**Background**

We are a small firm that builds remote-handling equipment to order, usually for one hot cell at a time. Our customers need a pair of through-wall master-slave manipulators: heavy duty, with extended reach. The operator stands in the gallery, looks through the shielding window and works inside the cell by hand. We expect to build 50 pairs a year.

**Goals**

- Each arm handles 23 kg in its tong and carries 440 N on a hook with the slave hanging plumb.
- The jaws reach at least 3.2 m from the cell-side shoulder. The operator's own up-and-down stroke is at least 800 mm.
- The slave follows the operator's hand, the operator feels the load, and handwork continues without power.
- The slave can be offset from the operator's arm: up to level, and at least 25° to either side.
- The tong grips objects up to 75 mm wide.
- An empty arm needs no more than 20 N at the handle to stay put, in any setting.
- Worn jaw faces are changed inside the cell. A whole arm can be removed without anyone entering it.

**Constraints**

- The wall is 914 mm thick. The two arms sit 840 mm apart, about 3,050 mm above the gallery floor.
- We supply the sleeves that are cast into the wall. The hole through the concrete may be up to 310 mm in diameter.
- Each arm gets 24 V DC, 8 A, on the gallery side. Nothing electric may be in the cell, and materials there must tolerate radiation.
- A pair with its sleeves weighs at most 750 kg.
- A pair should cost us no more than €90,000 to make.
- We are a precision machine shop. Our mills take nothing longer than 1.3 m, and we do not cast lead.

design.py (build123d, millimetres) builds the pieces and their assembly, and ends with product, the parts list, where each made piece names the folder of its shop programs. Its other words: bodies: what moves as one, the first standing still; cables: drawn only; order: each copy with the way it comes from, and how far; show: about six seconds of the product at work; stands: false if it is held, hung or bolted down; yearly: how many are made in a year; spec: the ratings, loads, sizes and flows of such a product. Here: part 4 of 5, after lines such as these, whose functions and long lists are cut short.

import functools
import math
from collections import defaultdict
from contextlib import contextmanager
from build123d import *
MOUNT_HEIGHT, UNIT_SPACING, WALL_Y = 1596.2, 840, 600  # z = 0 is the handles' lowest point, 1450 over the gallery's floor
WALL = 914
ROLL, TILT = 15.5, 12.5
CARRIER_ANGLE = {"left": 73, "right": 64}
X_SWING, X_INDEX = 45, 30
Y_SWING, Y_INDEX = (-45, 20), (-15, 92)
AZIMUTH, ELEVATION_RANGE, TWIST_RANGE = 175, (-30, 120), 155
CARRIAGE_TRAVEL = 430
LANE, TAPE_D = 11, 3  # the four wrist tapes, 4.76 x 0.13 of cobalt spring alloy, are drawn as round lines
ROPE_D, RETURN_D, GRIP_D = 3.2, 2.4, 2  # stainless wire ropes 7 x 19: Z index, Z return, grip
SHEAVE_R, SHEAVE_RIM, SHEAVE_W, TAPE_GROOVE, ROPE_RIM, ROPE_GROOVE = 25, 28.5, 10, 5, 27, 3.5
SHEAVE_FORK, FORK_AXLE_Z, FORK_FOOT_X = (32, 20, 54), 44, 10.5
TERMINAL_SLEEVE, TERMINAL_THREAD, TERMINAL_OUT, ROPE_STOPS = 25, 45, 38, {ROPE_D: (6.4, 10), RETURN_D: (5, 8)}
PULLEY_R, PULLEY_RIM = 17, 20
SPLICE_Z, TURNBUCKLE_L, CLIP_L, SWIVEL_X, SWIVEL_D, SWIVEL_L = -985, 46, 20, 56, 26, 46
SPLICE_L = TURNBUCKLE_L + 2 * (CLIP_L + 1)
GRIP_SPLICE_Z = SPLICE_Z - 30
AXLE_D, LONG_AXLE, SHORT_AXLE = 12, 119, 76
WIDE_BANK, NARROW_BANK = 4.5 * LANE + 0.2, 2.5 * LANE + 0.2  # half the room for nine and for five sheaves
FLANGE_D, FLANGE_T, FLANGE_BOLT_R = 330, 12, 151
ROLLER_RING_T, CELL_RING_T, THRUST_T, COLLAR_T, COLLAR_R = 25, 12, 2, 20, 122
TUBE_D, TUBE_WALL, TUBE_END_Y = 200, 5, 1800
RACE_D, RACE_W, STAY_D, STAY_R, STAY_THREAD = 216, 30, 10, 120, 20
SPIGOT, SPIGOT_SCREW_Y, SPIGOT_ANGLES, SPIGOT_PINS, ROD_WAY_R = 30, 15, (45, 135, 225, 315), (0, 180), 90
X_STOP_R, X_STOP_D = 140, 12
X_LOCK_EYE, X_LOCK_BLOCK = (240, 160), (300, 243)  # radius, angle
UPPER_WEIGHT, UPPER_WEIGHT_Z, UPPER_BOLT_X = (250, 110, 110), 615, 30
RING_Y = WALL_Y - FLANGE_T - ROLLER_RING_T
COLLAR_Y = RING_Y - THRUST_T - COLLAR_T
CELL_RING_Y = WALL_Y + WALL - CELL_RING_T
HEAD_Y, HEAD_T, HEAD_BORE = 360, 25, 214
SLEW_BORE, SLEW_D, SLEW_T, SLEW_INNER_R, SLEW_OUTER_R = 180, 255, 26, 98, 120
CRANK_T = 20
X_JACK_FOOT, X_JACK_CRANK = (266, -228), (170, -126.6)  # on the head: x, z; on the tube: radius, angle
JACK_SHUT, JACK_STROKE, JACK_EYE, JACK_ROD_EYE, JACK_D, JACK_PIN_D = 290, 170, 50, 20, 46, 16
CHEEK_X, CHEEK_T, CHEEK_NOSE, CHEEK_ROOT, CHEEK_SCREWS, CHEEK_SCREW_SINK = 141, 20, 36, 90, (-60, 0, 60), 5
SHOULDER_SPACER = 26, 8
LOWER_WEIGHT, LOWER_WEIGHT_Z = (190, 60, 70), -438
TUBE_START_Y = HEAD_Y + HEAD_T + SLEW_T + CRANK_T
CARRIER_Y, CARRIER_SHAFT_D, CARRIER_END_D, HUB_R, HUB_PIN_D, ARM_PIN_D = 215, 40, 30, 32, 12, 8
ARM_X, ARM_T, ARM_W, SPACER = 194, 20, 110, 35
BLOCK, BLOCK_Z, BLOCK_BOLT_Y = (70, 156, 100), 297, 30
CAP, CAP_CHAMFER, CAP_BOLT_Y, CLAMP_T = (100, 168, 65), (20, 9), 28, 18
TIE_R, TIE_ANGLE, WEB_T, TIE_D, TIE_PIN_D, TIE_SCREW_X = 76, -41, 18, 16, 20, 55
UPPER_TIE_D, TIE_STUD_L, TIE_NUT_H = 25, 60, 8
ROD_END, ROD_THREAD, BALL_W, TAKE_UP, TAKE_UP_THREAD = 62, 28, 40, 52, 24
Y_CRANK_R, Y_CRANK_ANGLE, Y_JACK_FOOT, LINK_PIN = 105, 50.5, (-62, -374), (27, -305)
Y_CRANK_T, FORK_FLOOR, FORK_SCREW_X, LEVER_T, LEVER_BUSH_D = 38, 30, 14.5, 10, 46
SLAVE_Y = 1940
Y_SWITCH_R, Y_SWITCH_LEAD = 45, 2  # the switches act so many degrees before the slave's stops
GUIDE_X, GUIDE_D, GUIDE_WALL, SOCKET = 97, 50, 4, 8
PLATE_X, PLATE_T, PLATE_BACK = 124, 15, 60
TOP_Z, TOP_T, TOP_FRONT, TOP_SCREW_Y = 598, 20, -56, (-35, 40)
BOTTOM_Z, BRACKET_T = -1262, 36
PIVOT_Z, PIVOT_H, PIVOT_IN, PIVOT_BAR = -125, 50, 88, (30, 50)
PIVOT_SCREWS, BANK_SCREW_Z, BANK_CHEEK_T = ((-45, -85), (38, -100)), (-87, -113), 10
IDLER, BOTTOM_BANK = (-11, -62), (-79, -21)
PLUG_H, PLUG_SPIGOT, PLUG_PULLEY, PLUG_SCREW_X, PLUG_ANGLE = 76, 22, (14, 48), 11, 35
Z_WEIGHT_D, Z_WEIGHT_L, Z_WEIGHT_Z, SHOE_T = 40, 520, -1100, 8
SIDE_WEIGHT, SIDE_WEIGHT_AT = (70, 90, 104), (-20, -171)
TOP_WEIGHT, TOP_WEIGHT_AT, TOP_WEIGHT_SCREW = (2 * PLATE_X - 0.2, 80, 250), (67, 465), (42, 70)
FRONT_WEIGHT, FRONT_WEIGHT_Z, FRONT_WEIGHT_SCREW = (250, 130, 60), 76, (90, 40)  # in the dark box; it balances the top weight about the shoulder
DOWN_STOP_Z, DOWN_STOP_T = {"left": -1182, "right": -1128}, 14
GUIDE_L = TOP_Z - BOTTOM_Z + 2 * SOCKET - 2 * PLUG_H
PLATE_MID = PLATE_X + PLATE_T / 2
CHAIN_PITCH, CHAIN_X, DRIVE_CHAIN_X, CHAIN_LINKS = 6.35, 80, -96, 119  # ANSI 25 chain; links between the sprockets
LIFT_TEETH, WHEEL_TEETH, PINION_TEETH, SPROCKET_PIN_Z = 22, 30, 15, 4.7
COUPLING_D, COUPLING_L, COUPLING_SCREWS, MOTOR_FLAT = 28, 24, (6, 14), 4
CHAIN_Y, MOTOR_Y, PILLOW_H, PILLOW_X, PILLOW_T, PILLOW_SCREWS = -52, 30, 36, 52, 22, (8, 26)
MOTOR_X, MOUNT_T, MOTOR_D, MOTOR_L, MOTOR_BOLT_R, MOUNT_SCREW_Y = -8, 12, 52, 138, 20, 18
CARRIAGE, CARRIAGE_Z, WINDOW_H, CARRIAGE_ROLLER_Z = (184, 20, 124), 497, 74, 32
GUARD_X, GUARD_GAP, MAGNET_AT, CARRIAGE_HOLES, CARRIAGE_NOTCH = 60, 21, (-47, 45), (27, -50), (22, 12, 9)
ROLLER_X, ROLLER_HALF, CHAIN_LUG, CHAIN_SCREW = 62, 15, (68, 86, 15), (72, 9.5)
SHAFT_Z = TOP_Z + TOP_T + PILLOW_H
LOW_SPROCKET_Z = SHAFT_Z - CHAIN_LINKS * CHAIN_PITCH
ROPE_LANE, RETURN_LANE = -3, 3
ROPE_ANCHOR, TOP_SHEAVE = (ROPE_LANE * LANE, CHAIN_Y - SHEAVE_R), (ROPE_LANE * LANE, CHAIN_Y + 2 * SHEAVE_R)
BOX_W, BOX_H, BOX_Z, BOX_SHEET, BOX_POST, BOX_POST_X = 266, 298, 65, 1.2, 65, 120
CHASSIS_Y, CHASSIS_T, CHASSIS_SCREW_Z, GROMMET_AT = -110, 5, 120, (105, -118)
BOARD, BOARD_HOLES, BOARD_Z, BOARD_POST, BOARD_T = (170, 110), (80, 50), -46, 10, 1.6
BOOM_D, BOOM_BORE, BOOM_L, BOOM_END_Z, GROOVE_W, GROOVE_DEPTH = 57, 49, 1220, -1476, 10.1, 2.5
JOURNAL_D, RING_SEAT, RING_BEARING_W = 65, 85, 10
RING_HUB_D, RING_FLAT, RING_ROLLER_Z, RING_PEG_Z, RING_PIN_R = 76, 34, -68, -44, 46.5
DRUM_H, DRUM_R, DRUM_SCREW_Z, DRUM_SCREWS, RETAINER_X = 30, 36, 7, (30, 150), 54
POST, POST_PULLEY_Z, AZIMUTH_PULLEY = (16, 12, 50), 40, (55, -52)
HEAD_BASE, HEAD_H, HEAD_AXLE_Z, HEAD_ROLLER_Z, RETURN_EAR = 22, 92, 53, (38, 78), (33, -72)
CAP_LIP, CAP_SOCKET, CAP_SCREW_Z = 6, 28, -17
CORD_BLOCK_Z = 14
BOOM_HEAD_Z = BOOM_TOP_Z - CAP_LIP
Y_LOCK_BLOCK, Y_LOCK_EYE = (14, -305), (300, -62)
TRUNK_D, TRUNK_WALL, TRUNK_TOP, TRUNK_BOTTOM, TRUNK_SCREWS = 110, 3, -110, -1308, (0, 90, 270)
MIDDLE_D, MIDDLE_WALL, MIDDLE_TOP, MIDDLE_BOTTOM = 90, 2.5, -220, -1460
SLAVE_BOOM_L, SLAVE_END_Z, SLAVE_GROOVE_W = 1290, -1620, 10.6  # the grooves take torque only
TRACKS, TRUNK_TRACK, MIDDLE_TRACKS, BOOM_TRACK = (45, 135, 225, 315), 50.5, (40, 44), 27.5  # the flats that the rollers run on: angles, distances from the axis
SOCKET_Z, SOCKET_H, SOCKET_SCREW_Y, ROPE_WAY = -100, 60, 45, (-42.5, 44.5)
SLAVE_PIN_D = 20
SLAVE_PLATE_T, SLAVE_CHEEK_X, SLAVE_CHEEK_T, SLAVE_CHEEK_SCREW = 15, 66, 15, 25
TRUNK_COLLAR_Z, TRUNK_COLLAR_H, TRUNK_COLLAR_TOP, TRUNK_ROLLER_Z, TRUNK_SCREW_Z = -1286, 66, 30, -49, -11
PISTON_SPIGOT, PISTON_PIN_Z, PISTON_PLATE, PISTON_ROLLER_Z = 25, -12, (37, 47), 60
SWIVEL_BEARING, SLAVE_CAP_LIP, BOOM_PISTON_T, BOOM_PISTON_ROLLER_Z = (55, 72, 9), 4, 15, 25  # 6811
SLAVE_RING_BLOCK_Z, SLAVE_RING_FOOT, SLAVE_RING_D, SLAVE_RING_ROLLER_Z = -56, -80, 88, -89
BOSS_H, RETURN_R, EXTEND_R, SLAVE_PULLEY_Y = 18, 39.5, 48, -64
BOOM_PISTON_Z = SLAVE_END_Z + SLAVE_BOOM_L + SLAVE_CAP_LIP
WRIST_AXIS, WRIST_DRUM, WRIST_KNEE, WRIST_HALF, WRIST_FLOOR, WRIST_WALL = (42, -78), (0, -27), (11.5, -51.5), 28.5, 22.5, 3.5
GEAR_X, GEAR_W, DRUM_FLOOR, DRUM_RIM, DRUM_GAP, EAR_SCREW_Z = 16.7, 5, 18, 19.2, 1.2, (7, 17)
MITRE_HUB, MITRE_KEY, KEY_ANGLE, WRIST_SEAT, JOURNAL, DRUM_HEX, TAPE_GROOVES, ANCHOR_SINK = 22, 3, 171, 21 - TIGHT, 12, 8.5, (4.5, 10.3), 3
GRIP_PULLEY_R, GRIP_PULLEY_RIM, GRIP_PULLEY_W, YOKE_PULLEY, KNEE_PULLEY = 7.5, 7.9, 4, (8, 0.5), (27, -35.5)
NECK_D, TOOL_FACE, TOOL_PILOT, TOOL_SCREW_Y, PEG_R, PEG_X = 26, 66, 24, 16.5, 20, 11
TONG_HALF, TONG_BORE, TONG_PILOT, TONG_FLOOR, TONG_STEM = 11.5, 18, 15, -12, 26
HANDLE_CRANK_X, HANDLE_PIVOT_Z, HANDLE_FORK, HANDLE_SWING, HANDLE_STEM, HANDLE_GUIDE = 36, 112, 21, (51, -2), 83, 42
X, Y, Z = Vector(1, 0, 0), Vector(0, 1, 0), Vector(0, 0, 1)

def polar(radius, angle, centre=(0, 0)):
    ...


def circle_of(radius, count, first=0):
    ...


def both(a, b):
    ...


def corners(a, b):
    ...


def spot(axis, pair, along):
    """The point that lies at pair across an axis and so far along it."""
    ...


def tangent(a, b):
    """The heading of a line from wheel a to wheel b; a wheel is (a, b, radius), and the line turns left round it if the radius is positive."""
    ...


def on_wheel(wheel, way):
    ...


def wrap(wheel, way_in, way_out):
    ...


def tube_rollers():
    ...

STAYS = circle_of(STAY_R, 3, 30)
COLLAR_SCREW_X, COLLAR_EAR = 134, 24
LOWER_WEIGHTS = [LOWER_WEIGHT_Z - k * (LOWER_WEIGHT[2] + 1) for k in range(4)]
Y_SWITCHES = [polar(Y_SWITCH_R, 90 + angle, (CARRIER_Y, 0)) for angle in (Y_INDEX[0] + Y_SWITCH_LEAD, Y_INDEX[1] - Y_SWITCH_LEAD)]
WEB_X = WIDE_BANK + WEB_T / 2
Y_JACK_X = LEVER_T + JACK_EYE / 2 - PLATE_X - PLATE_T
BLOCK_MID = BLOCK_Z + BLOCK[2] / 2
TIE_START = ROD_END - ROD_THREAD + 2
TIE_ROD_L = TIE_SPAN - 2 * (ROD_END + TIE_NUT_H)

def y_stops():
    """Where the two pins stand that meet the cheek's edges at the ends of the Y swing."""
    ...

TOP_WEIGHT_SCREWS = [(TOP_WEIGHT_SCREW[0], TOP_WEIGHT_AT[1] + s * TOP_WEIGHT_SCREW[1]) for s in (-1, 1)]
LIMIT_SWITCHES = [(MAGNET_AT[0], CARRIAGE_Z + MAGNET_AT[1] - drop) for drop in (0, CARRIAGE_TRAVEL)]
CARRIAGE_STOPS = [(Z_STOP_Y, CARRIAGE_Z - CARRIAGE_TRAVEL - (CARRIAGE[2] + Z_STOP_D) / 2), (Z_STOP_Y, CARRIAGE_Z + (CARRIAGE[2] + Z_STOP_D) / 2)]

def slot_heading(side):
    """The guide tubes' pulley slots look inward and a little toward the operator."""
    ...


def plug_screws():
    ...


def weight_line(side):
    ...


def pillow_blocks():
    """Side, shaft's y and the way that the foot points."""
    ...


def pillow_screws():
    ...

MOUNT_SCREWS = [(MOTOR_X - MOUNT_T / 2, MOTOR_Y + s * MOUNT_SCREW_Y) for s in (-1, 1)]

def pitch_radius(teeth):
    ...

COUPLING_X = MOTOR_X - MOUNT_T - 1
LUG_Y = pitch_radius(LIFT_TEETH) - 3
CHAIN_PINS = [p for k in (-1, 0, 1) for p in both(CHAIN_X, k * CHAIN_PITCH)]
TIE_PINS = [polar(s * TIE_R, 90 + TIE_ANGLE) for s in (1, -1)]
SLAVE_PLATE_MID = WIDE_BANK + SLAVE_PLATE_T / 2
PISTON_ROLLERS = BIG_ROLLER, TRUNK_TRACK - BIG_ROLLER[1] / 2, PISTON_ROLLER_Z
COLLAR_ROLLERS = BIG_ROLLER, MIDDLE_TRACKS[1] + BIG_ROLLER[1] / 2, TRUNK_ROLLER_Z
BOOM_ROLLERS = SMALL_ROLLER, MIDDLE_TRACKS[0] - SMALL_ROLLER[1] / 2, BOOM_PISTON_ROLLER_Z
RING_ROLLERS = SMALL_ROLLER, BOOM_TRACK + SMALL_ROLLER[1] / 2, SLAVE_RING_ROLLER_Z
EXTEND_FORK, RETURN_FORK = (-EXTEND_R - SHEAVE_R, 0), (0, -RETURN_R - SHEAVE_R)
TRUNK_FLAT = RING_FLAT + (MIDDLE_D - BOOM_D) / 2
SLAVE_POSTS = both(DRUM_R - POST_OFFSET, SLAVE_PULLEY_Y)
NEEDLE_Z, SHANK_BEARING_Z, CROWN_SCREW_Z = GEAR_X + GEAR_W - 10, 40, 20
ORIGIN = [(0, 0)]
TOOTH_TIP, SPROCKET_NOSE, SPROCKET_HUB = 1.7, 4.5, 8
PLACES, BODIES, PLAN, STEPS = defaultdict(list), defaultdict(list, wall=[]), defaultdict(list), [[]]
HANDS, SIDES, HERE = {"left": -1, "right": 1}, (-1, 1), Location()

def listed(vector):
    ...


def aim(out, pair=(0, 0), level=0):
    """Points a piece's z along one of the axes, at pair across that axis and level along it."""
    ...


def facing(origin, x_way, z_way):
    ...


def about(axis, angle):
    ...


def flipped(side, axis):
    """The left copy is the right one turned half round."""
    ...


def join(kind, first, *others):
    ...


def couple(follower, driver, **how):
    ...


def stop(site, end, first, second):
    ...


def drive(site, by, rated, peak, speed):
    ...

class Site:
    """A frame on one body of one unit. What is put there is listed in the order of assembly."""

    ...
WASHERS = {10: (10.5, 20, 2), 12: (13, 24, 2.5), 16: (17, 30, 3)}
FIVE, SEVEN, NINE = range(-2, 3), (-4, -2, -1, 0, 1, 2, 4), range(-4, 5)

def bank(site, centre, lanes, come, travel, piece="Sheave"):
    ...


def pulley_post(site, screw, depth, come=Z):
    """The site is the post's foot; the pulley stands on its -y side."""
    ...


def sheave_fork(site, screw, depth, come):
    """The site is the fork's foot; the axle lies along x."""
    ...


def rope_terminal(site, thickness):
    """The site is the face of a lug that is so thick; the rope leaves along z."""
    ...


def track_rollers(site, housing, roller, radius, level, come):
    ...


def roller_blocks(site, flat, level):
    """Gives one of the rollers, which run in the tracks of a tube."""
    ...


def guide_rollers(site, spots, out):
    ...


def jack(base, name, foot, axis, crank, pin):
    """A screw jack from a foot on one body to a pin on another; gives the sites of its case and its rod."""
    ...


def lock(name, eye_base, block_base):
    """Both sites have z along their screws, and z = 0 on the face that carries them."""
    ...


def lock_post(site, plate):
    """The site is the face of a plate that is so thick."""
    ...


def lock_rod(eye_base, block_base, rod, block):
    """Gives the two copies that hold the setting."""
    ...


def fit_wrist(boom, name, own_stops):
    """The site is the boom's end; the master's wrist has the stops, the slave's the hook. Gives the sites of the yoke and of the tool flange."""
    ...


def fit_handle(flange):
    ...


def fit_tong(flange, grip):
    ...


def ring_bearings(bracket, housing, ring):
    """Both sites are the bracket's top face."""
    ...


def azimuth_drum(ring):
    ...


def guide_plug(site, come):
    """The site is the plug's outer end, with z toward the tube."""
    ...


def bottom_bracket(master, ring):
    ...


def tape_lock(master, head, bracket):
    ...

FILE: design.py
def pivot_bracket(master):
    cheek_x = WIDE_BANK + BANK_CHEEK_T / 2
    with master.group("shoulder banks", Z, 780):
        bracket = master.put("Pivot bracket", Pos(0, 0, PIVOT_Z))
        for s in SIDES:
            master.put("Idler sprocket", aim(X, (CHAIN_Y, LOW_SPROCKET_Z), s * CHAIN_X), -X * s, 20)
            master.row("Shoulder screw 8x16", -X * s, [(CHAIN_Y, LOW_SPROCKET_Z)], s * (PIVOT_IN - 16))
        for s in SIDES:
            master.put("Bank cheek", Pos(s * cheek_x, 0, 0), Z, 70)
            master.row("Cap screw M5x30", Y, [(s * cheek_x, z) for z in BANK_SCREW_Z], PIVOT_BAR[1])
        master.put("Lane spacer", aim(X, IDLER, (ROPE_LANE - 0.5) * LANE), -Y, 80)
        for centre, ropes in ((IDLER, [RETURN_LANE]), ((0, 0), [ROPE_LANE, RETURN_LANE])):
            bank(master, centre, SEVEN, -Y, 80)
            bank(master, centre, ropes, -Y, 80, "Rope sheave")
            master.put("Long axle", aim(X, centre), X, 125)
        master.row("Set screw M5x8", Z, both(cheek_x, 0), AXLE_D / 2 + 8)
        master.row("Set screw M5x8", -Y, both(cheek_x, IDLER[1]), IDLER[0] - AXLE_D / 2 - 8)
    return bracket


def z_index(master, carriage):
    """The top plate with its shafts, the chains and the clamps on the carriage."""
    top, deck = master * Pos(0, 0, TOP_Z), master * Pos(0, 0, TOP_Z + TOP_T)
    shaft = (master * Pos(0, CHAIN_Y, SHAFT_Z)).hinge("top shaft", "top shaft", X)
    motor = (master * Pos(0, MOTOR_Y, SHAFT_Z)).hinge("motor shaft", "motor shaft", X)

    def sprocket(site, spindle, teeth, out, level, turn=0):
        place = aim(out, level=level) * about(Z, turn)
        name = site.put(f"Sprocket {teeth}", place, X * math.copysign(1, level), 30)
        join("press", (site * place).put("Hard dowel 4x22", aim(X, (0, SPROCKET_PIN_Z), -11), X, 30), name, spindle)
        return name

    with top.group("top plate", Z, 60):
        top.put("Top plate")
        sheave_fork(top * Pos(*TOP_SHEAVE, 0) * about(X, 180), "Cap screw M6x35", TOP_T, Z)
        rope_terminal(top * Pos(*ROPE_ANCHOR, 0) * about(X, 180), TOP_T)
        races = []
        for s, y, way in pillow_blocks():
            with deck.group("pillow block", Z):
                block = deck.put("Pillow block", Pos(s * (PILLOW_X + PILLOW_T / 2), y, 0) * flipped(way, Z))
                races.append(master.bearing("F6001", aim(X * s, (y, SHAFT_Z), s * (CHAIN_X - SPROCKET_NOSE - 8)), block, shaft if way > 0 else motor, X * s))
        top.row("Cap screw M6x30", -Z, pillow_screws(), 0)
        coupling = join("press", motor.put("Coupling shaft", facing((COUPLING_X, 0, 0), Z, -X), X, 100), races.pop())
        spindle = join("press", shaft.put("Top shaft", aim(X), X, 210), *races)
        for s in SIDES:
            sprocket(shaft, spindle, LIFT_TEETH, X * s, s * CHAIN_X)
        wheel, pinion = sprocket(shaft, spindle, WHEEL_TEETH, X, DRIVE_CHAIN_X, 90), sprocket(motor, coupling, PINION_TEETH, X, DRIVE_CHAIN_X, 90)
    top.row("Cap screw M6x25", Z, plug_screws(), TOP_T)
    short = master.put("Drive chain", Pos(DRIVE_CHAIN_X, CHAIN_Y, SHAFT_Z) * Rot(90, 0, 0), "wound")
    for s in SIDES:
        master.put("Lift chain", Pos(s * CHAIN_X, CHAIN_Y, SHAFT_Z), "wound")
        carriage.put("Chain clamp", Pos(0, LUG_Y, 0) * flipped(s, Y), [Z * -100, X * s * -25, Y * -120])
    carriage.row("Cap screw M4x40", -Y, corners(*CHAIN_SCREW), -CARRIAGE[1] / 2)
    couple(shaft, carriage, ratio=math.degrees(1 / pitch_radius(LIFT_TEETH)), cable=True)
    cable(2, "blackened steel", (shaft, (CHAIN_X, pitch_radius(LIFT_TEETH), -10), -Z), (carriage, (CHAIN_X, pitch_radius(LIFT_TEETH), 0), -Z))
    couple(motor, shaft, ratio=WHEEL_TEETH / PINION_TEETH, between=[pinion, wheel], belt=short)
    return motor


def z_motor(master, carriage, motor):
    with master.group("Z motor", [X * 22, Z * 80]):
        master.put("Motor mount", Pos(MOTOR_X, MOTOR_Y, TOP_Z + TOP_T))
        unit = motor.step([motor.on(master).lay("Gearmotor", aim(-X, level=MOTOR_X)), motor.lay("Gearmotor shaft", aim(-X, level=MOTOR_X))], X)
        motor.on(master).row("Countersunk screw M4x20", -X, both(MOTOR_BOLT_R, 0), MOTOR_X - MOUNT_T)
    master.row("Cap screw M5x30", -Z, MOUNT_SCREWS, TOP_Z)
    motor.row("Set screw M6x10", Y, [(COUPLING_X - z, 0) for z in COUPLING_SCREWS], MOTOR_FLAT + 10)
    drive(carriage, unit, 950, 1450, 23)  # 12 and 18 N m, geared 2 to 1, on 22.3 mm, less a tenth


def relay_box(master):
    box = master * Pos(0, CHASSIS_Y, BOX_Z) * Rot(90, 0, 0)
    weight, board = box * Pos(0, FRONT_WEIGHT_Z, 0), box * Pos(0, BOARD_Z, 0)
    with box.group("chassis", Z):
        box.put("Chassis")
        weight.put("Front weight", Pos(0, 0, CHASSIS_T + FRONT_WEIGHT[2] / 2), Z)
        weight.row("Countersunk screw M6x16", -Z, corners(*FRONT_WEIGHT_SCREW), 0)
    box.row("Countersunk screw M5x16", Z, corners(PLATE_MID, CHASSIS_SCREW_Z), CHASSIS_T)
    box.row("Grommet", Z, both(*GROMMET_AT), 0, 10)
    board.row("Spacer M3x10", Z, corners(*BOARD_HOLES), CHASSIS_T)
    board.put("Relay board", Pos(0, 0, CHASSIS_T + BOARD_POST), Z, 10)
    board.row("Cap screw M3x6", Z, corners(*BOARD_HOLES), CHASSIS_T + BOARD_POST + BOARD_T)
    box.row("Spacer M5x65", Z, both(BOX_POST_X, 0), CHASSIS_T, 10)
    lid = box * Pos(0, 0, CHASSIS_T + BOX_POST)
    cover = lid.put("Box cover", HERE, Z, 75)
    lid.row("Button screw M5x10", Z, both(BOX_POST_X, 0), BOX_SHEET)
    join("glue", lid.put("Label plate", Pos(0, 0, BOX_SHEET), Z, 5), cover)
    return box


def build_master(master, lock_base):
    """Gives the sites of what moves in it."""
    lowest = DOWN_STOP_Z[master.hand] - BOOM_HEAD_Z
    head = (master * Pos(0, 0, BOOM_HEAD_Z)).slide("Z", "boom head", Z, (lowest, PIVOT_Z - BOOM_HEAD_Z - HEAD_H))
    boom = (master * Pos(0, 0, BOOM_END_Z)).on(head).hinge("azimuth", "boom", Z, (-AZIMUTH, AZIMUTH), holds_by="hand")
    ring = master.hinge("azimuth ring", "azimuth ring", Z)
    carriage = (master * Pos(0, CHAIN_Y, CARRIAGE_Z)).slide("Z index", "carriage", Z, (-CARRIAGE_TRAVEL, 0))
    bracket, roller, peg, pin = bottom_bracket(master, ring)
    guides, weights = {}, {}
    for s in SIDES:
        guides[s] = master * Pos(s * GUIDE_X, 0, BOTTOM_Z - SOCKET) * about(Z, slot_heading(s))
        with master.group("guide tube", Z, 30):
            guides[s].put("Guide tube", Pos(0, 0, PLUG_H))
            guide_plug(guides[s], -Z)
    master.row("Cap screw M6x40", -Z, plug_screws(), BOTTOM_Z - BRACKET_T)
    collar = master * Pos(GUIDE_X, 0, DOWN_STOP_Z[master.hand])
    down = collar.put("Down stop", HERE, Z, GUIDE_L + PLUG_H)
    collar.row("Cap screw M5x20", -Y, [(GUIDE_D / 2 + 15, -DOWN_STOP_T / 2)], -11)
    with master.group("master boom", Z, 2100):
        tube, cap, casting = boom.put("Boom"), boom.put("Boom cap", Pos(0, 0, BOOM_L), Z), head.lay("Boom head")
        boom.around("Set screw M5x12", "z", (90, 270), BOOM_L + CAP_SCREW_Z, BOOM_BORE / 2 + 12)
        head.put("Bearing retainer", Pos(0, 0, -2), Z, 25)
        join("press", head.bearing("6813", HERE, casting, boom, Z), cap)
        boom.put("Circlip 65", Pos(0, 0, BOOM_L + RING_BEARING_W - CAP_LIP + 0.05), Z, 15)
        head.step([casting], Z, 25)
        head.row("Cap screw M4x10", -Z, both(RETAINER_X, 0), -2)
        guide_rollers(head, [p for z in HEAD_ROLLER_Z for p in both(ROLLER_X, z)], -Y)
        bank(head, (-SHEAVE_R, HEAD_AXLE_Z), FIVE, Z, 80)
        head.put("Short axle", aim(X, (-SHEAVE_R, HEAD_AXLE_Z)), X, 80)
        head.row("Set screw M5x6", -Y, [(33, HEAD_AXLE_Z)], -SHEAVE_R - AXLE_D / 2 - 6)
        rope_terminal(head * Pos(*RETURN_EAR, HEAD_BASE), HEAD_BASE)
    couple(ring, boom, ratio=1, between=[roller, tube])
    upper = pivot_bracket(master)
    with master.group("carriage", Z, 200):
        frame = carriage.put("Carriage")
        join("press", frame, *carriage.row("Hard dowel 3x12", Y, CHAIN_PINS, LUG_Y - 7.4))
        bank(carriage, (0, 0), SEVEN, -Y, 60)
        bank(carriage, (0, 0), [ROPE_LANE, RETURN_LANE], -Y, 60, "Rope sheave")
        carriage.put("Long axle", aim(X), X, 160)
        carriage.row("Set screw M5x4", -Y, [(54, 0)], -AXLE_D / 2 - 4)
        guide_rollers(carriage * Pos(0, -CHAIN_Y, 0), corners(ROLLER_X, CARRIAGE_ROLLER_Z), Y)
        guard = carriage * aim(-Y, (0, 13), -CARRIAGE[1] / 2)
        guard.row("Guard spacer", Z, both(GUARD_X, 0), 0, 10)
        guard.put("Tape guard", Pos(0, 0, GUARD_GAP - 3), Z, 10)
        guard.row("Cap screw M4x30", Z, both(GUARD_X, 0), GUARD_GAP)
        join("glue", carriage.put("Magnet", aim(X, (MAGNET_AT[0] - CHAIN_Y, MAGNET_AT[1]), CARRIAGE[0] / 2 - 3), X, 10), frame)
    for s in SIDES:
        word = "right" if s > 0 else "left"
        weight = weights[s] = (master * Pos(s * GUIDE_X, 0, Z_WEIGHT_Z)).slide(f"{word} Z weight", f"{word} Z weight", Z, [-v for v in head.joint["range"][::-1]])
        with master.group("Z weight", Z, 1780):
            weight.put("Z weight")
            for out, level in ((-Z, 0), (Z, Z_WEIGHT_L)):
                weight.row("Weight shoe", out, ORIGIN, level, 10)
                weight.row("Large washer M10", out, ORIGIN, level + SHOE_T * sum(out), 10)
                weight.row("Cap screw M10x35", out, ORIGIN, level + (SHOE_T + 3) * sum(out))
        guide_plug(guides[s] * Pos(0, 0, GUIDE_L + 2 * PLUG_H) * Rot(180, 0, 0), -Z)
        couple(weight, head, ratio=-1, cable=True)
    motor = z_index(master, carriage)
    for s in SIDES:
        with master.group("side plate", X * s, 70):
            plate = master.put("Right plate" if s > 0 else "Left plate", Pos(s * PLATE_X, 0, 0))
            pins = [join("press", pin, plate) for pin in master.row("Hard dowel 16x32", X * s, y_stops(), s * PLATE_X)]
            if s > 0:
                lock_post(lock_base, PLATE_T)
            else:
                for end, dowel in enumerate(master.row("Hard dowel 12x55", -X, CARRIAGE_STOPS, 55 - PLATE_X - PLATE_T)):
                    stop(carriage, end, frame, join("press", dowel, plate))
        master.row("Countersunk screw M8x30", X * s, PIVOT_SCREWS, s * (PLATE_X + PLATE_T))
        master.row("Cap screw M6x35", Z, [(s * PLATE_MID, y) for y in TOP_SCREW_Y], TOP_Z + TOP_T)
    master.row("Limit switch", X, LIMIT_SWITCHES, PLATE_X + PLATE_T, 50)
    z_motor(master, carriage, motor)
    master.put("Top weight", Pos(0, *TOP_WEIGHT_AT), Y)
    for s in SIDES:
        master.row("Countersunk screw M8x30", X * s, TOP_WEIGHT_SCREWS, s * (PLATE_X + PLATE_T))
    box = relay_box(master)
    lever = tape_lock(master, head, bracket)
    stop(head, 0, casting, down)
    stop(head, 1, casting, upper)
    for end in (0, 1):
        stop(boom, end, peg, pin)
    return dict(head=head, boom=boom, ring=ring, carriage=carriage, weights=weights, motor=motor, box=box, lever=lever, stop_pins=pins)


# ---------------------------------------------------------------- slave
def slave_bracket(foot, ring):
    """Both sites are the middle tube's lower end. Gives one of the rollers that the boom runs on."""
    with foot.group("slave bracket", -Z, 280):
        races = ring_bearings(foot, foot.put("Slave bracket"), ring)
        with ring.group("slave ring", -Z, 70):
            hub = join("press", ring.put("Slave ring"), *races)
            roller = track_rollers(ring, hub, *RING_ROLLERS, -Z)
            roller_blocks(ring, RING_FLAT, SLAVE_RING_BLOCK_Z)
        azimuth_drum(ring)
    foot.around("Button screw M5x12", "z", TRACKS, BOSS_H / 2, MIDDLE_D / 2 + 7)
    sheave_fork(foot * Pos(*RETURN_FORK, 0), "Cap screw M6x50", BRACKET_T, -Y)
    for s, post in zip(SIDES, SLAVE_POSTS):
        pulley_post(foot * Pos(*post, 0) * about(Z, 90 * s), "Cap screw M6x50", BRACKET_T, -X * s)
    return roller


def build_slave(slave, lowest, highest):
    """The slave's telescope; gives the sites of its middle tube, its boom and its azimuth ring."""
    trunk = slave * Pos(0, SHEAVE_R, 0)
    middle = trunk.slide("slave extension", "middle tube", Z, (-2 * CARRIAGE_TRAVEL, 0))  # it also creeps out 47 over the Y index
    piston = (middle * Pos(0, 0, BOOM_PISTON_Z)).slide("slave Z", "boom piston", Z, (lowest, highest))
    boom = (trunk * Pos(0, 0, SLAVE_END_Z)).on(piston).hinge("slave azimuth", "slave boom", Z, (-AZIMUTH, AZIMUTH))
    foot, top, collar, socket = middle * Pos(0, 0, MIDDLE_BOTTOM), middle * Pos(0, 0, MIDDLE_TOP), trunk * Pos(0, 0, TRUNK_COLLAR_Z), trunk * Pos(0, 0, SOCKET_Z)
    ring = foot.hinge("slave azimuth ring", "slave azimuth ring", Z)
    socket.put("Trunk socket", HERE, -Z)
    socket.row("Cap screw M8x80", -Z, corners(SLAVE_PLATE_MID, SOCKET_SCREW_Y), -SOCKET_H)
    with trunk.group("telescope", -Z, 70):
        trunk.put("Trunk", Pos(0, 0, TRUNK_BOTTOM))
        with collar.group("trunk collar", -Z):
            track_rollers(collar, collar.put("Trunk collar"), *COLLAR_ROLLERS, -Z)
        collar.around("Cap screw M6x12", "z", TRUNK_SCREWS, TRUNK_SCREW_Z, TRUNK_D / 2 + 8)
        with trunk.group("middle tube", Z, 1550):
            foot.put("Middle tube")
            with trunk.group("slave boom", Z, 1420):
                spline, cap = boom.put("Slave boom"), boom.put("Slave cap", Pos(0, 0, SLAVE_BOOM_L), Z)
                boom.around("Set screw M5x10", "z", (90, 270), SLAVE_BOOM_L + CAP_SCREW_Z, BOOM_BORE / 2 + 10)
                with piston.group("boom piston", Z, 20):
                    body = piston.put("Boom piston")
                    join("press", piston.bearing("6811", HERE, body, boom, -Z), cap)
                    track_rollers(piston, body, *BOOM_ROLLERS, Z)
                    piston.put("Return rope stop", Pos(0, -RETURN_R, BOOM_PISTON_T), Z, 20)
            with top.group("middle piston", Z):
                plug = top.put("Middle piston")
                track_rollers(top, plug, *PISTON_ROLLERS, Z)
                top.put("Index rope stop", Pos(-EXTEND_R, 0, PISTON_PLATE[1]), Z, 30)
            join("press", plug, *top.around("Dowel 6x10", "z", TRACKS, PISTON_PIN_Z, MIDDLE_TRACKS[1] - 10.2))
        roller_blocks(collar, TRUNK_FLAT, TRUNK_ROLLER_Z)
        sheave_fork(collar * Pos(*EXTEND_FORK, 0) * about(Z, -90), "Cap screw M6x45", TRUNK_COLLAR_TOP, -Y)
        couple(boom, ring, ratio=1, between=[spline, slave_bracket(foot, ring)])
    socket.around("Button screw M8x16", "z", TRUNK_SCREWS, -SOCKET_H / 2, WIDE_BANK + SLAVE_PLATE_T)
    return dict(middle=middle, piston=piston, slave_boom=boom, slave_ring=ring, trunk=trunk)


# ---------------------------------------------------------------- one unit
def wall_sleeve(wall):
    start, end = WALL_Y - FLANGE_T, WALL_Y + WALL + FLANGE_T
    with wall.group("sleeve", -Y):
        sleeve = wall.put("Wall sleeve", Pos(0, start, 0))
        join("weld", sleeve, *[wall.put("Sleeve flange", aim(Y * s, level=y), -Y * s, 20) for s, y in ((1, start), (-1, end))])
    PLAN["mounted"].append(sleeve)


def tube_followers(ring, thickness):
    seat_y = thickness - CELL_RING_T
    ring.row("Cam follower 22", Y, tube_rollers(), thickness, 30)
    ring.row("Washer M10", -Y, tube_rollers(), seat_y, 20)
    ring.row("Thin nut M10x1", -Y, tube_rollers(), seat_y - WASHERS[10][2], 20)


def tube_cage(wall, tube, lock_base):
    """The through tube in its two roller rings, which go into the sleeve as one. Gives the tube and the X stop pin."""
    front, rear, back = wall * Pos(0, RING_Y, 0), wall * Pos(0, CELL_RING_Y + CELL_RING_T, 0) * about(Z, 180), RING_Y + ROLLER_RING_T
    with tube.group("through tube", -Y, 1300):
        pipe = tube.put("Through tube", Pos(0, TUBE_START_Y, 0))
        join("glue", pipe, tube.put("Tube race", aim(Y, level=back + 0.2), -Y, 200), tube.put("Tube race", aim(-Y, level=CELL_RING_Y - 1), Y, 340))  # epoxy
        tube.put("Thrust ring", aim(Y, level=back - THRUST_T + 0.1), -Y, 170)
        with front.group("front ring", -Y, 180):
            plate = front.put("Front ring")
            tube_followers(front, ROLLER_RING_T)
            lock_post(lock_base, ROLLER_RING_T)
            pin = join("press", wall.put("Hard dowel 12x45", aim(-Y, (0, -X_STOP_R), back), -Y), plate)
        wall.row("Stay rod", Y, STAYS, back - STAY_THREAD, 950)
        wall.row("Thin nut M10", Y, STAYS, CELL_RING_Y - 5, 30)
        with rear.group("cell ring", -Y, 320):
            rear.put("Cell ring")
            tube_followers(rear, CELL_RING_T)
        rear.row("Thin nut M10", -Y, STAYS, 0, 15)
    front.row("Cap screw M10x25", -Y, circle_of(FLANGE_BOLT_R, 6), 10.5)
    wall.row("Supply plug", -Y, [polar(215, X_LOCK_BLOCK[1])], RING_Y, 20)
    return pipe, pin

def spigot_screws(tube, level, pipe):
    tube.around("Button screw M8x16", "y", SPIGOT_ANGLES, level, TUBE_D / 2)
    join("press", pipe, *tube.around("Hard dowel 10x16", "y", SPIGOT_PINS, level, TUBE_D / 2 - 16.3))


def slave_shoulder(tube, slave, pipe):
    """The shoulder sheaves and both plates are threaded on the slave's pin, and the cheeks are pressed on its ends."""
    with tube.group("slave shoulder", Y, 60):
        pin = slave.put("Slave pin", aim(X))
        slave.put("Slave plate", Pos(-SLAVE_PLATE_MID, 0, 0), -X)
        bank(slave, (0, 0), NINE, X, 140, "Slave sheave")
        slave.put("Slave plate", Pos(SLAVE_PLATE_MID, 0, 0), X)
        slave.row("Set screw M5x20", -Y, both(SLAVE_PLATE_MID, 0), -SLAVE_PIN_D / 2 - 20)
        for s in SIDES:
            pivot = tube * Pos(0, SLAVE_Y, 0) * flipped(s, Y)
            slave.row("Shim 20", X * s, ORIGIN, s * (SLAVE_CHEEK_X - 1.2), 20)
            with pivot.group("slave cheek", X, 25):
                cheek = pivot.put("Slave cheek", Pos(SLAVE_CHEEK_X, 0, 0))
                join("press", pivot.bearing("32904", aim(X, level=SLAVE_CHEEK_X), cheek, slave, -X), pin)
        tube.put("Cheek plug", Pos(0, TUBE_END_Y, 0) * about(Z, 180), -Y)
        tube.row("Cap screw M8x60", -Y, corners(SLAVE_CHEEK_X + SLAVE_CHEEK_T / 2, SLAVE_CHEEK_SCREW), TUBE_END_Y - SPIGOT)
    spigot_screws(tube, TUBE_END_Y - SPIGOT_SCREW_Y, pipe)
    return cheek


def slave_tie_pins(slave):
    """Besides the rod ends they carry the sheaves that keep four lines wrapped on the shoulder at every angle. Gives the lower pin and the upper."""
    pins, (upper, lower) = [], TIE_PINS
    slave.put("Cross sleeve", aim(X, upper, BALL_W / 2), Z)
    for centre, lanes, spare, sides, come in ((lower, (-4, RETURN_LANE, 4), ROPE_LANE, SIDES, -Y), (upper, [ROPE_LANE], -4, [-1], Y)):
        slave.step([slave.lay("Pin spacer 7.4", aim(X * s, centre, s * (BALL_W / 2 + 0.05))) for s in sides], come)
        slave.put("Pin spacer 11", aim(X, centre, (spare - 0.5) * LANE), come)
        bank(slave, centre, lanes, come, 50, "Slave sheave")
        pins.append(slave.put("Hard dowel 20x140", aim(X, centre, -60), X, 155))
    for x in (-SLAVE_PLATE_MID, SLAVE_PLATE_MID):
        slave.around("Set screw M5x10", "x", [90 + TIE_ANGLE], x, TIE_R + TIE_PIN_D / 2 + 10)
        slave.row("Set screw M5x10", -Y, [(x, lower[1])], lower[0] - TIE_PIN_D / 2 - 10)
    return pins


def tube_head(tube, head, pipe, lock_base):
    collar, ring = tube * Pos(0, COLLAR_Y, 0), aim(Y, level=HEAD_Y + HEAD_T)
    tube.put("Thrust ring", aim(Y, level=RING_Y - THRUST_T), -Y, 150)
    with tube.group("weight collar", -Y, 150):
        front = join("clamp", collar.put("Weight collar"), pipe)
        lock_post(lock_base, COLLAR_T)
    collar.row("Cap screw M10x45", Z, [(COLLAR_SCREW_X, COLLAR_T / 2)], COLLAR_EAR)
    tube.put("Index crank", Pos(0, TUBE_START_Y, 0), -Y)
    spigot_screws(tube, TUBE_START_Y + SPIGOT_SCREW_Y, pipe)
    tube.step([tube.lay("Index ring inner", ring), head.lay("Index ring outer", ring)], -Y)
    tube.row("Cap screw M8x35", -Y, circle_of(SLEW_INNER_R, 6), HEAD_Y + HEAD_T + 0.6)
    head.put("Head plate", Pos(0, HEAD_Y, 0), -Y)
    head.row("Cap screw M8x45", -Y, circle_of(SLEW_OUTER_R, 6, 30), HEAD_Y)
    head.put("Jack post", aim(Y, X_JACK_FOOT, HEAD_Y + HEAD_T), Y, 10)
    head.bolts(16, 45, -Y, [X_JACK_FOOT], HEAD_Y)
    level, pin = TUBE_START_Y + JACK_ROD_EYE / 2, polar(*X_JACK_CRANK)
    case, rod = jack(head, "X", spot("y", X_JACK_FOOT, level), Y, tube, spot("y", pin, level))
    unit = head.step([case.lay("X jack case"), rod.lay("X jack rod")], [Y * 52, Z * -120])
    head.row("Large washer M10", Y, [X_JACK_FOOT], level + JACK_EYE / 2, 10)
    head.row("Cap screw M10x20", Y, [X_JACK_FOOT], level + JACK_EYE / 2 + 3)
    tube.put("Lock nut M12", aim(-Y, pin, TUBE_START_Y - CRANK_T), -X, 120)
    tube.row("Shoulder screw 16x40", Y, [pin], level + JACK_ROD_EYE / 2)
    drive(head, unit, 800, 1000, 2.5)
    return front, case


def cross_pin(site):
    """Carries a rod end; the site's z looks away from the shaft."""
    for s in SIDES:
        site.put("Cross sleeve", aim(X * s, level=s * BALL_W / 2), Z)
    site.put("Hard dowel 20x120", aim(X, level=-60), X, 135)


def pinned(carrier, shaft, piece, x, angle, turn=HERE, pin=HUB_PIN_D):
    hub = carrier * Pos(x, 0, 0) * Rot(angle, 0, 0)
    name = hub.put(piece, turn, X * math.copysign(1, x), 240 - abs(x))
    join("press", hub.put(f"Hard dowel {pin}x60", aim(Y, level=-30), Y, 70), name, shaft)
    return hub, name


def rod_end(end, other):
    end.step([end.lay("Rod end"), end.on(other).lay("Rod end ball")], -X, 35)


def weight_carrier(head, master, carrier, lever, slave, lock_base):
    """The carrier shaft with its cranks, tie rods and jack, between the two cheeks."""
    far_ends = []
    with head.group("weight carrier", -Y, 1800):
        shaft = carrier.put("Carrier shaft", aim(X))
        for s in SIDES:
            pinned(carrier, shaft, "Tie web", s * WEB_X, TIE_ANGLE, flipped(s, Z))
        for word, s in (("upper", 1), ("lower", -1)):
            pin = carrier * Rot(TIE_ANGLE + 90 - 90 * s, 0, 0) * Pos(0, 0, TIE_R)
            way = pin.local(slave, 0, *TIE_PINS[s < 0])
            rod = (pin * facing((0, 0, 0), way, X)).moving("ball", f"{word} tie rod", f"{word} tie rod", Z)
            far = rod if s > 0 else rod.slide("take-up", "rear tie rod", X, (-1.5, 1.5))
            far.loop(slave, (way.length, 0, 0), X, type="ball")
            with pin.group("tie rod", Z, 60):
                middle = aim(X, level=way.length / 2)
                far_ends.append(far * Pos(way.length, 0, 0) * about(Z, 180))
                if s > 0:
                    rod.put("Tie rod", middle * Pos(0, 0, -TIE_ROD_L / 2))
                    for end in (rod, far_ends[-1]):
                        end.put("Tie stud", aim(X, level=TIE_START), -X, 30)
                else:
                    rod.put("Half tie rod", aim(X, level=TIE_START))
                    rod.step([rod.lay("Take-up case", middle), far.lay("Take-up plunger", middle)], X, 25)
                    far.put("Half tie rod", middle * Pos(0, 0, TAKE_UP - TAKE_UP_THREAD + 2), X, 30)
                for end in (rod, far_ends[-1]):
                    end.row("Thin nut M16", -X, ORIGIN, ROD_END + TIE_NUT_H, 40)
                rod_end(rod, carrier)
            cross_pin(pin)
            pin.row("Set screw M5x10", Z, both(TIE_SCREW_X, 0), TIE_PIN_D / 2 + 10)

        def lever_plate(s):
            face = Y_JACK_X + s * JACK_EYE / 2
            with lever.group("index lever", -X, 170):
                plate = lever.put("Index lever", Pos(face + (s - 1) * LEVER_T / 2, 0, 0))
                join("press", lever.put("Lever bush", aim(X * s, level=face), -X * s, 20), plate)

        lever_plate(1)
        crank, _ = pinned(carrier, shaft, "Jack crank", Y_JACK_X, Y_CRANK_ANGLE)
        lever_plate(-1)
        case, rod = jack(lever, "Y", (Y_JACK_X, *Y_JACK_FOOT), X, crank, (0, 0, Y_CRANK_R))
        unit = lever.step([case.lay("Y jack case"), rod.lay("Y jack rod")], -Y, 120)
        inner = Y_JACK_X + JACK_EYE / 2 + LEVER_T
        lever.put("Hard dowel 16x70", aim(X, Y_JACK_FOOT, -PLATE_X - PLATE_T), -X, 80)
        lever.row("Set screw M5x10", -Y, [(Y_JACK_X + s * (JACK_EYE + LEVER_T) / 2, Y_JACK_FOOT[1]) for s in SIDES], Y_JACK_FOOT[0] - JACK_PIN_D / 2 - 10)
        crank.put("Hard dowel 16x36", aim(X, (0, Y_CRANK_R), -18), -X, 60)
        crank.row("Set screw M5x10", Z, both(FORK_SCREW_X, 0), Y_CRANK_R + JACK_PIN_D / 2 + 10)
        lever.put("Lever post", aim(X, LINK_PIN, Y_JACK_X - JACK_EYE / 2), Y)
        lever.row("Cap screw M10x20", X, [LINK_PIN], inner)
        cheeks = {}
        for s in SIDES:
            side = head * flipped(s, Y)
            with side.group("cheek", X, 90):
                cheeks[s] = side.put("Master cheek", Pos(CHEEK_X, 0, 0))
                if s > 0:
                    side.row("Y limit switch", -X, Y_SWITCHES, CHEEK_X, 55)
                side.on(master).put("Shoulder seat", aim(X, level=PLATE_X + PLATE_T), X, 30)
                side.bearing("6004", aim(X, level=CHEEK_X + 6), cheeks[s], master, X)
                join("press", side.bearing("32906", aim(X, (CARRIER_Y, 0), CHEEK_X + 6), cheeks[s], carrier, X), shaft)
        lock_post(lock_base, CHEEK_T)
    for s in SIDES:
        head.step([head.lay("Cap screw M10x40", aim(Y, (s * (CHEEK_X + CHEEK_T / 2), z), HEAD_Y + HEAD_T - CHEEK_SCREW_SINK)) for z in CHEEK_SCREWS], [Y * 50, X * s * 200])
    for end in far_ends:
        rod_end(end, slave)
    drive(carrier, unit, 975, 1220, 1.4)  # 16 kN, 20 at its peak, on 61.1 mm or more; level and at full reach, the slave and its load ask 970
    return shaft, cheeks[1], case


def counterweights(tube, head, master, carrier):
    for s in SIDES:
        arm = carrier * flipped(s, Z)
        block_x, top = ARM_X + ARM_T + BLOCK[0] / 2, BLOCK_Z + BLOCK[2]
        arm.put("Weight clamp", Pos(ARM_X - CLAMP_T / 2, 0, BLOCK_MID), Z)
        arm.put("Carrier weight", Pos(block_x, 0, BLOCK_MID), X)
        arm.row("Cap screw M10x90", X, both(BLOCK_BOLT_Y, BLOCK_MID), block_x + BLOCK[0] / 2 - 11)
        arm.put("Cap weight", Pos(block_x, 0, top), Z)
        bolts = [(block_x, k * CAP_BOLT_Y) for k in SIDES]
        arm.row("Large washer M10", Z, bolts, top + CAP[2], 10)
        arm.row("Hex bolt M10x90", Z, bolts, top + CAP[2] + 3)
        outer = PLATE_X + PLATE_T + SIDE_WEIGHT[0]
        master.put("Side weight", Pos(s * (outer - SIDE_WEIGHT[0] / 2), *SIDE_WEIGHT_AT), X * s)
        master.row("Large washer M10", X * s, [SIDE_WEIGHT_AT], s * outer, 10)
        master.row("Hex bolt M10x85", X * s, [SIDE_WEIGHT_AT], s * (outer + 3))
    head.step([head.lay("Lower weight", Pos(0, HEAD_Y - LOWER_WEIGHT[1] / 2, z)) for z in LOWER_WEIGHTS], X, 220)
    head.bolts(10, 85, -Y, [(0, z) for z in LOWER_WEIGHTS], HEAD_Y - LOWER_WEIGHT[1])
    tube.put("Upper weight", Pos(0, COLLAR_Y - UPPER_WEIGHT[1] / 2, UPPER_WEIGHT_Z), Z, 120)
    tube.bolts(12, 130, -Y, both(UPPER_BOLT_X, UPPER_WEIGHT_Z), COLLAR_Y - UPPER_WEIGHT[1])


def build_unit(hand):
    roll, angle = -HANDS[hand] * ROLL, CARRIER_ANGLE[hand]
    wall = Site(Pos(HANDS[hand] * UNIT_SPACING / 2, -WALL_Y, MOUNT_HEIGHT), hand)
    tube = (wall * Rot(0, roll, 0)).hinge("X swing", "through tube", Y, (-X_SWING - roll, X_SWING - roll))
    head = tube.hinge("X index", "head", Y, (-X_INDEX, X_INDEX))
    master = (head * Rot(TILT, 0, 0)).hinge("Y swing", "master", X, [a - TILT for a in Y_SWING])
    lever = (head * Pos(0, CARRIER_Y, 0) * Rot(TILT, 0, 0)).hinge("index lever", "index lever", X)
    carrier = (lever * Rot(angle - TILT, 0, 0)).hinge("Y index", "carrier", X, [a + TILT - angle for a in Y_INDEX], after={master.joint["name"]: -TILT})
    link = (master * Pos(-PLATE_X - PLATE_T, *LINK_PIN) * Rot(-TILT, 0, 0)).hinge("index link", "index link", X)
    link.loop(lever, (0, CARRIER_Y, 0), X)
    # The slave stands at the sum of Y swing and Y index. Its tie pins stop it at -15 and 92, and two switches on the carrier's angle cut the jack before them
    slave = (tube * Pos(0, SLAVE_Y, 0) * Rot(angle, 0, 0)).hinge("slave Y", "slave", X)

    x_lock = lock("X", tube * aim(-Y, polar(*X_LOCK_EYE), COLLAR_Y), wall * aim(-Y, polar(*X_LOCK_BLOCK), RING_Y))
    y_lock = lock("Y", head * aim(X, Y_LOCK_EYE, CHEEK_X + CHEEK_T), master * aim(X, Y_LOCK_BLOCK, PLATE_X + PLATE_T))

    wall_sleeve(wall)
    pipe, pin = tube_cage(wall, tube, x_lock[1])
    collar, x_jack = tube_head(tube, head, pipe, x_lock[0])
    slave_cheek = slave_shoulder(tube, slave, pipe)
    shaft, cheek, y_jack = weight_carrier(head, master, carrier, lever, slave, y_lock[0])
    with head.group("master arm", -Y, 300):
        parts = build_master(master, y_lock[1])
    for s in SIDES:
        master.row("Shoulder spacer", X * s, ORIGIN, s * (CHEEK_X + 18), 15)
        master.row("Shoulder screw 20x20", X * s, ORIGIN, s * (CHEEK_X + 18 + SHOULDER_SPACER[1]), 50)
        carrier.put("Shaft spacer", aim(X * s, level=s * (ARM_X - SPACER)), X * s, 70)
        _, arm = pinned(carrier, shaft, "Carrier arm", s * (ARM_X + ARM_T / 2), 0, flipped(s, Z), ARM_PIN_D)
    join("glue", carrier.put("Magnet", aim(X, (0, Y_SWITCH_R), ARM_X), -X, 10), arm)
    link.put("Index link", aim(-X, level=-0.2), -X, 30)
    master.row("Shim 12", -X, [LINK_PIN], -PLATE_X - PLATE_T - 15, 10)
    master.row("Shoulder screw 12x16", -X, [LINK_PIN], -PLATE_X - PLATE_T - 16)
    lever.row("Shoulder screw 12x25", -X, [LINK_PIN], -PLATE_X - PLATE_T - 15)
    for end, tie_pin in enumerate(slave_tie_pins(slave)):
        stop(carrier, end, tie_pin, slave_cheek)
    parts.update(build_slave(slave, *parts["head"].joint["range"]))

    boom = parts["boom"]
    yoke, flange = fit_wrist(boom, "master", True)
    block = boom.put("Cord block", Pos(0, 0, CORD_BLOCK_Z), -Y)
    boom.row("Cap screw M4x16", -Y, [(0, CORD_BLOCK_Z + 5)], -BOOM_D / 2 - 12)
    join("press", boom.put("Cord sleeve", aim(-Y, (0, CORD_BLOCK_Z - 5), -BOOM_BORE / 2 + 0.5), -Y, 20), block)
    grip = fit_handle(flange)
    slave_yoke, slave_flange = fit_wrist(parts["slave_boom"], "slave", False)
    tong = fit_tong(slave_flange, grip)
    for follower, driver, ratio in ((parts["middle"], parts["carriage"], 2), (parts["piston"], parts["head"], 1), (parts["slave_ring"], parts["ring"], 1), (slave_yoke, yoke, 1), (slave_flange, flange, 1), (tong, grip, -1)):
        couple(follower, driver, ratio=ratio, cable=True)

    counterweights(tube, head, master, carrier)
    tube.joint["holds_by"], master.joint["holds_by"] = lock_rod(*x_lock), lock_rod(*y_lock)
    for end in (0, 1):
        stop(tube, end, collar, pin)
        stop(master, end, parts["stop_pins"][end], cheek)
    return dict(parts, wall=wall, tube=tube, base=head, master=master, slave=slave, flange=flange, yoke=yoke, grip=grip, tong=tong, slave_yoke=slave_yoke, slave_flange=slave_flange, x_jack=x_jack, y_jack=y_jack, x_lock=x_lock[3], y_lock=y_lock[3])


# ---------------------------------------------------------------- tapes and cables
def cable(d, finish, *marks):
    """A mark is a site, a point and, if it matters, the direction there."""
    points = [Vector(site.point(*at)) for site, at, *_ in marks]
    through = []
    for k, (site, at, *way) in enumerate(marks):
        legs = [(b - a) * (b - a).length for a, b in zip(points[max(k - 1, 0):k + 1], points[max(k, 1):k + 2])]
        through.append([site.body, listed(points[k]), site.way(Vector(way[0]).normalized()) if way else listed(sum(legs, Vector()).normalized())])
    PLAN["cables"].append({"d": d, "finish": finish, "through": through})


def reeved(*wheels):
    """Marks round wheels whose axes lie along x: each is a site, a centre and a radius that is positive anticlockwise. The first and the last only aim the line."""
    base, marks = wheels[0][0], []
    flat = [(*tuple(base.local(site, *at))[1:], r) for site, at, r in wheels]
    for (site, at, r), before, here, after in zip(wheels[1:], flat, flat[1:], flat[2:]):
        way = tangent(before, here)
        turn = wrap(here, way, tangent(here, after))
        steps = math.ceil(abs(turn) / 100) if r else 0
        for angle in [way + turn * k / steps for k in range(steps + 1)] if r else [way]:
            marks.append((base.on(site), (base.local(site, *at).X, *on_wheel(here, angle)), (0, *polar(1, angle))))
    return marks


def backward(marks):
    return [(site, at, -Vector(way)) for site, at, way in marks[::-1]]


def wrist_tape(boom, lane, sense):
    """Where a tape leaves its drum. Master and slave take it on opposite sides, so that one winds in what the other pays out when both turn alike."""
    x, y = math.copysign(TAPE_GROOVES[abs(lane) - 1], lane), sense * (-1) ** lane * (DRUM_FLOOR + TAPE_D / 2)
    return [(boom, (x, y, WRIST_DRUM[1]), Z), (boom, (x, y, 30), Z)]


def grip_line(rod, stem, flange, yoke, boom):
    """From a threaded end in the pull rod, over a pulley in the yoke and one in the knee, into the boom."""
    (y, z), up = YOKE_PULLEY, KNEE_PULLEY[0] - GRIP_PULLEY_R
    turns = reeved((yoke, (0, 0, SHANK_BEARING_Z), 0), (yoke, (0, -y, z), -GRIP_PULLEY_R), (boom, (0, *KNEE_PULLEY), -GRIP_PULLEY_R), (boom, (0, up, 30), 0))
    return [(rod, (0, 0, -stem), -Z), (flange, (0, 0, SHANK_BEARING_Z - TOOL_FACE), -Z), *turns, (boom, (0, up, 30), Z)]


def azimuth_end(ring, bracket, side):
    """From the drum round one of the two upright pulleys; both sites are the bracket's top face."""
    x, y = side * AZIMUTH_PULLEY[0], AZIMUTH_PULLEY[1]
    low = POST_PULLEY_Z - PULLEY_R
    return [(ring, (side * 3, -DRUM_R, low), X * side), (bracket, (side * 22, -42, low), (side, -0.45, 0)), (bracket, (x, y, low), X * side), (bracket, (x + side * PULLEY_R, y, POST_PULLEY_Z), Z)]


def splice(site):
    """The grip line and the azimuth cables are tensioned at a turnbuckle between two clips, in front of the boom."""
    site.put("Turnbuckle", Pos(0, 0, CLIP_L + 1), -Y)
    site.step([site.lay("Tape clip", Pos(0, 0, z)) for z in (0, SPLICE_L - CLIP_L)], -Y)


def string_tapes(u):
    master, head, slave, trunk, middle = u["master"], u["head"], u["slave"], u["trunk"], u["middle"]
    foot, slave_foot, mouth = master * Pos(0, 0, BOTTOM_Z), middle * Pos(0, 0, MIDDLE_BOTTOM), TERMINAL_THREAD + TERMINAL_SLEEVE - TERMINAL_OUT

    def overhead(lane):
        """Carriage, idler and both shoulders; the outer lanes go on round the slave's lower tie pin."""
        x = lane * LANE
        beyond = (slave, (x, SHEAVE_R, SOCKET_Z), 0) if lane in FIVE else (slave, (x, *TIE_PINS[1]), SHEAVE_R)
        return [(u["carriage"], (x, 0, 0), -SHEAVE_R), (master, (x, *IDLER), SHEAVE_R), (master, (x, 0, 0), -SHEAVE_R), (slave, (x, 0, 0), -SHEAVE_R), beyond]

    for lane in FIVE:
        x, front = lane * LANE, BOTTOM_BANK[0] - SHEAVE_R
        rising = [(master, (x, front, z), 0) for z in (BOTTOM_Z + 40, GRIP_SPLICE_Z, SPLICE_Z + SPLICE_L)]
        run = [(u["boom"], (x, 0, BOOM_L - 60), Z), *reeved((master, (x, 0, -600), 0), (head, (x, -SHEAVE_R, HEAD_AXLE_Z), SHEAVE_R), (foot, (x, *BOTTOM_BANK), -SHEAVE_R), *rising, *overhead(lane))]
        if lane:  # a wrist tape runs too far for a stiff turnbuckle: a make-up length, cut to suit, lies between two foil splices that pass the sheaves
            master.step([master.lay("Tape splice", Pos(x, front, z)) for z in (SPLICE_Z, SPLICE_Z + SPLICE_L - CLIP_L)], -Y)
            cable(TAPE_D, "stainless steel", *wrist_tape(u["boom"], lane, 1), *run, *backward(wrist_tape(u["slave_boom"], lane, -1)))
        else:
            splice(master * Pos(x, front, GRIP_SPLICE_Z))
            far = grip_line(u["tong"], TONG_STEM, u["slave_flange"], u["slave_yoke"], u["slave_boom"])
            cable(GRIP_D, "stainless steel", *grip_line(u["grip"], HANDLE_STEM, u["flange"], u["yoke"], u["boom"]), *run, *backward(far))
    end, ear = (u["piston"], (0, -RETURN_R, 0)), (head, (*RETURN_EAR, HEAD_BASE + mouth))
    run = reeved((*ear, 0), *overhead(RETURN_LANE), (slave_foot, (*RETURN_FORK, FORK_AXLE_Z), SHEAVE_R), (*end, 0))
    cable(RETURN_D, "stainless steel", (*ear, Z), *run, (*end, Z), (u["piston"], (0, -RETURN_R, BOOM_PISTON_T + ROPE_STOPS[RETURN_D][1]), Z))
    # The Z index rope pulls against the other eight lines, so it passes every moving sheave on the side opposite to them: under the carriage, whose
    # chains then carry only the load, and under both shoulders, so that the Y index takes in as much of it as it pays out of the others.
    x, anchor = ROPE_LANE * LANE, (master, (*ROPE_ANCHOR, TOP_Z - mouth))
    fork = trunk * Pos(*EXTEND_FORK, TRUNK_COLLAR_Z + FORK_AXLE_Z) * about(Z, -90)
    run = reeved((*anchor, 0), (u["carriage"], (x, 0, 0), SHEAVE_R), (master, (*TOP_SHEAVE, TOP_Z - FORK_AXLE_Z), -SHEAVE_R), (master, (x, 0, 0), SHEAVE_R), (slave, (x, 0, 0), SHEAVE_R), (slave, (x, *TIE_PINS[0]), -SHEAVE_R), (fork, (0, 0, 0), 0))
    out = reeved((fork, (0, -SHEAVE_R, 600), 0), (fork, (0, 0, 0), SHEAVE_R), (fork, (0, SHEAVE_R, 600), 0))
    way = trunk.local(fork, 0, -SHEAVE_R, 0) - Vector(*ROPE_WAY, SOCKET_Z)
    ends = [(middle, (-EXTEND_R, 0, MIDDLE_TOP + z), Z) for z in (PISTON_PLATE[0], PISTON_PLATE[1] + ROPE_STOPS[ROPE_D][1])]
    cable(ROPE_D, "stainless steel", (*anchor, -Z), *run, (trunk, (*ROPE_WAY, SOCKET_Z - SOCKET_H / 2), way), *out, *ends)
    for s in SIDES:
        fitting = master * Pos(s * SWIVEL_X, AZIMUTH_PULLEY[1], SPLICE_Z)
        splice(fitting)
        fitting.put("Swivel block", Pos(0, 0, SPLICE_L + 10), -Y)
        ends = [(fitting, (0, 0, z), Z) for z in (0, SPLICE_L + 10 + SWIVEL_L)]
        start, end = (master, (s * 4 * LANE, AZIMUTH_PULLEY[1], SPLICE_Z), 0), (u["slave_ring"], (s * DRUM_R, 0, POST_PULLEY_Z - PULLEY_R))
        run = reeved(start, *overhead(4 * s), (slave_foot, (s * DRUM_R, SLAVE_PULLEY_Y, POST_PULLEY_Z), PULLEY_R), (*end, 0))
        cable(2, "stainless steel", *azimuth_end(foot.on(u["ring"]), foot, s), *ends, *run, (*end, Y))
        guide, weight = master * Pos(s * GUIDE_X, 0, 0) * about(Z, slot_heading(s) + 90), u["weights"][s]
        for way, level, end, ear in ((1, TOP_Z + SOCKET - PLUG_PULLEY[1], Z_WEIGHT_L + SHOE_T + 13, HEAD_BASE), (-1, BOTTOM_Z - SOCKET + PLUG_PULLEY[1], -SHOE_T - 13, 0)):
            lines = [(guide, (0, y, level - way * 100), 0) for y in (-PLUG_PULLEY[0] - PULLEY_R, PULLEY_R - PLUG_PULLEY[0])]
            turn = reeved(lines[0], (guide, (0, -PLUG_PULLEY[0], level), -way * PULLEY_R), lines[1])
            cable(2, "stainless steel", (head, (*weight_line(s), ear), Z * way), *turn, (weight, (0, 0, end), -Z * way))


CORES = "red plastic", "blue plastic"
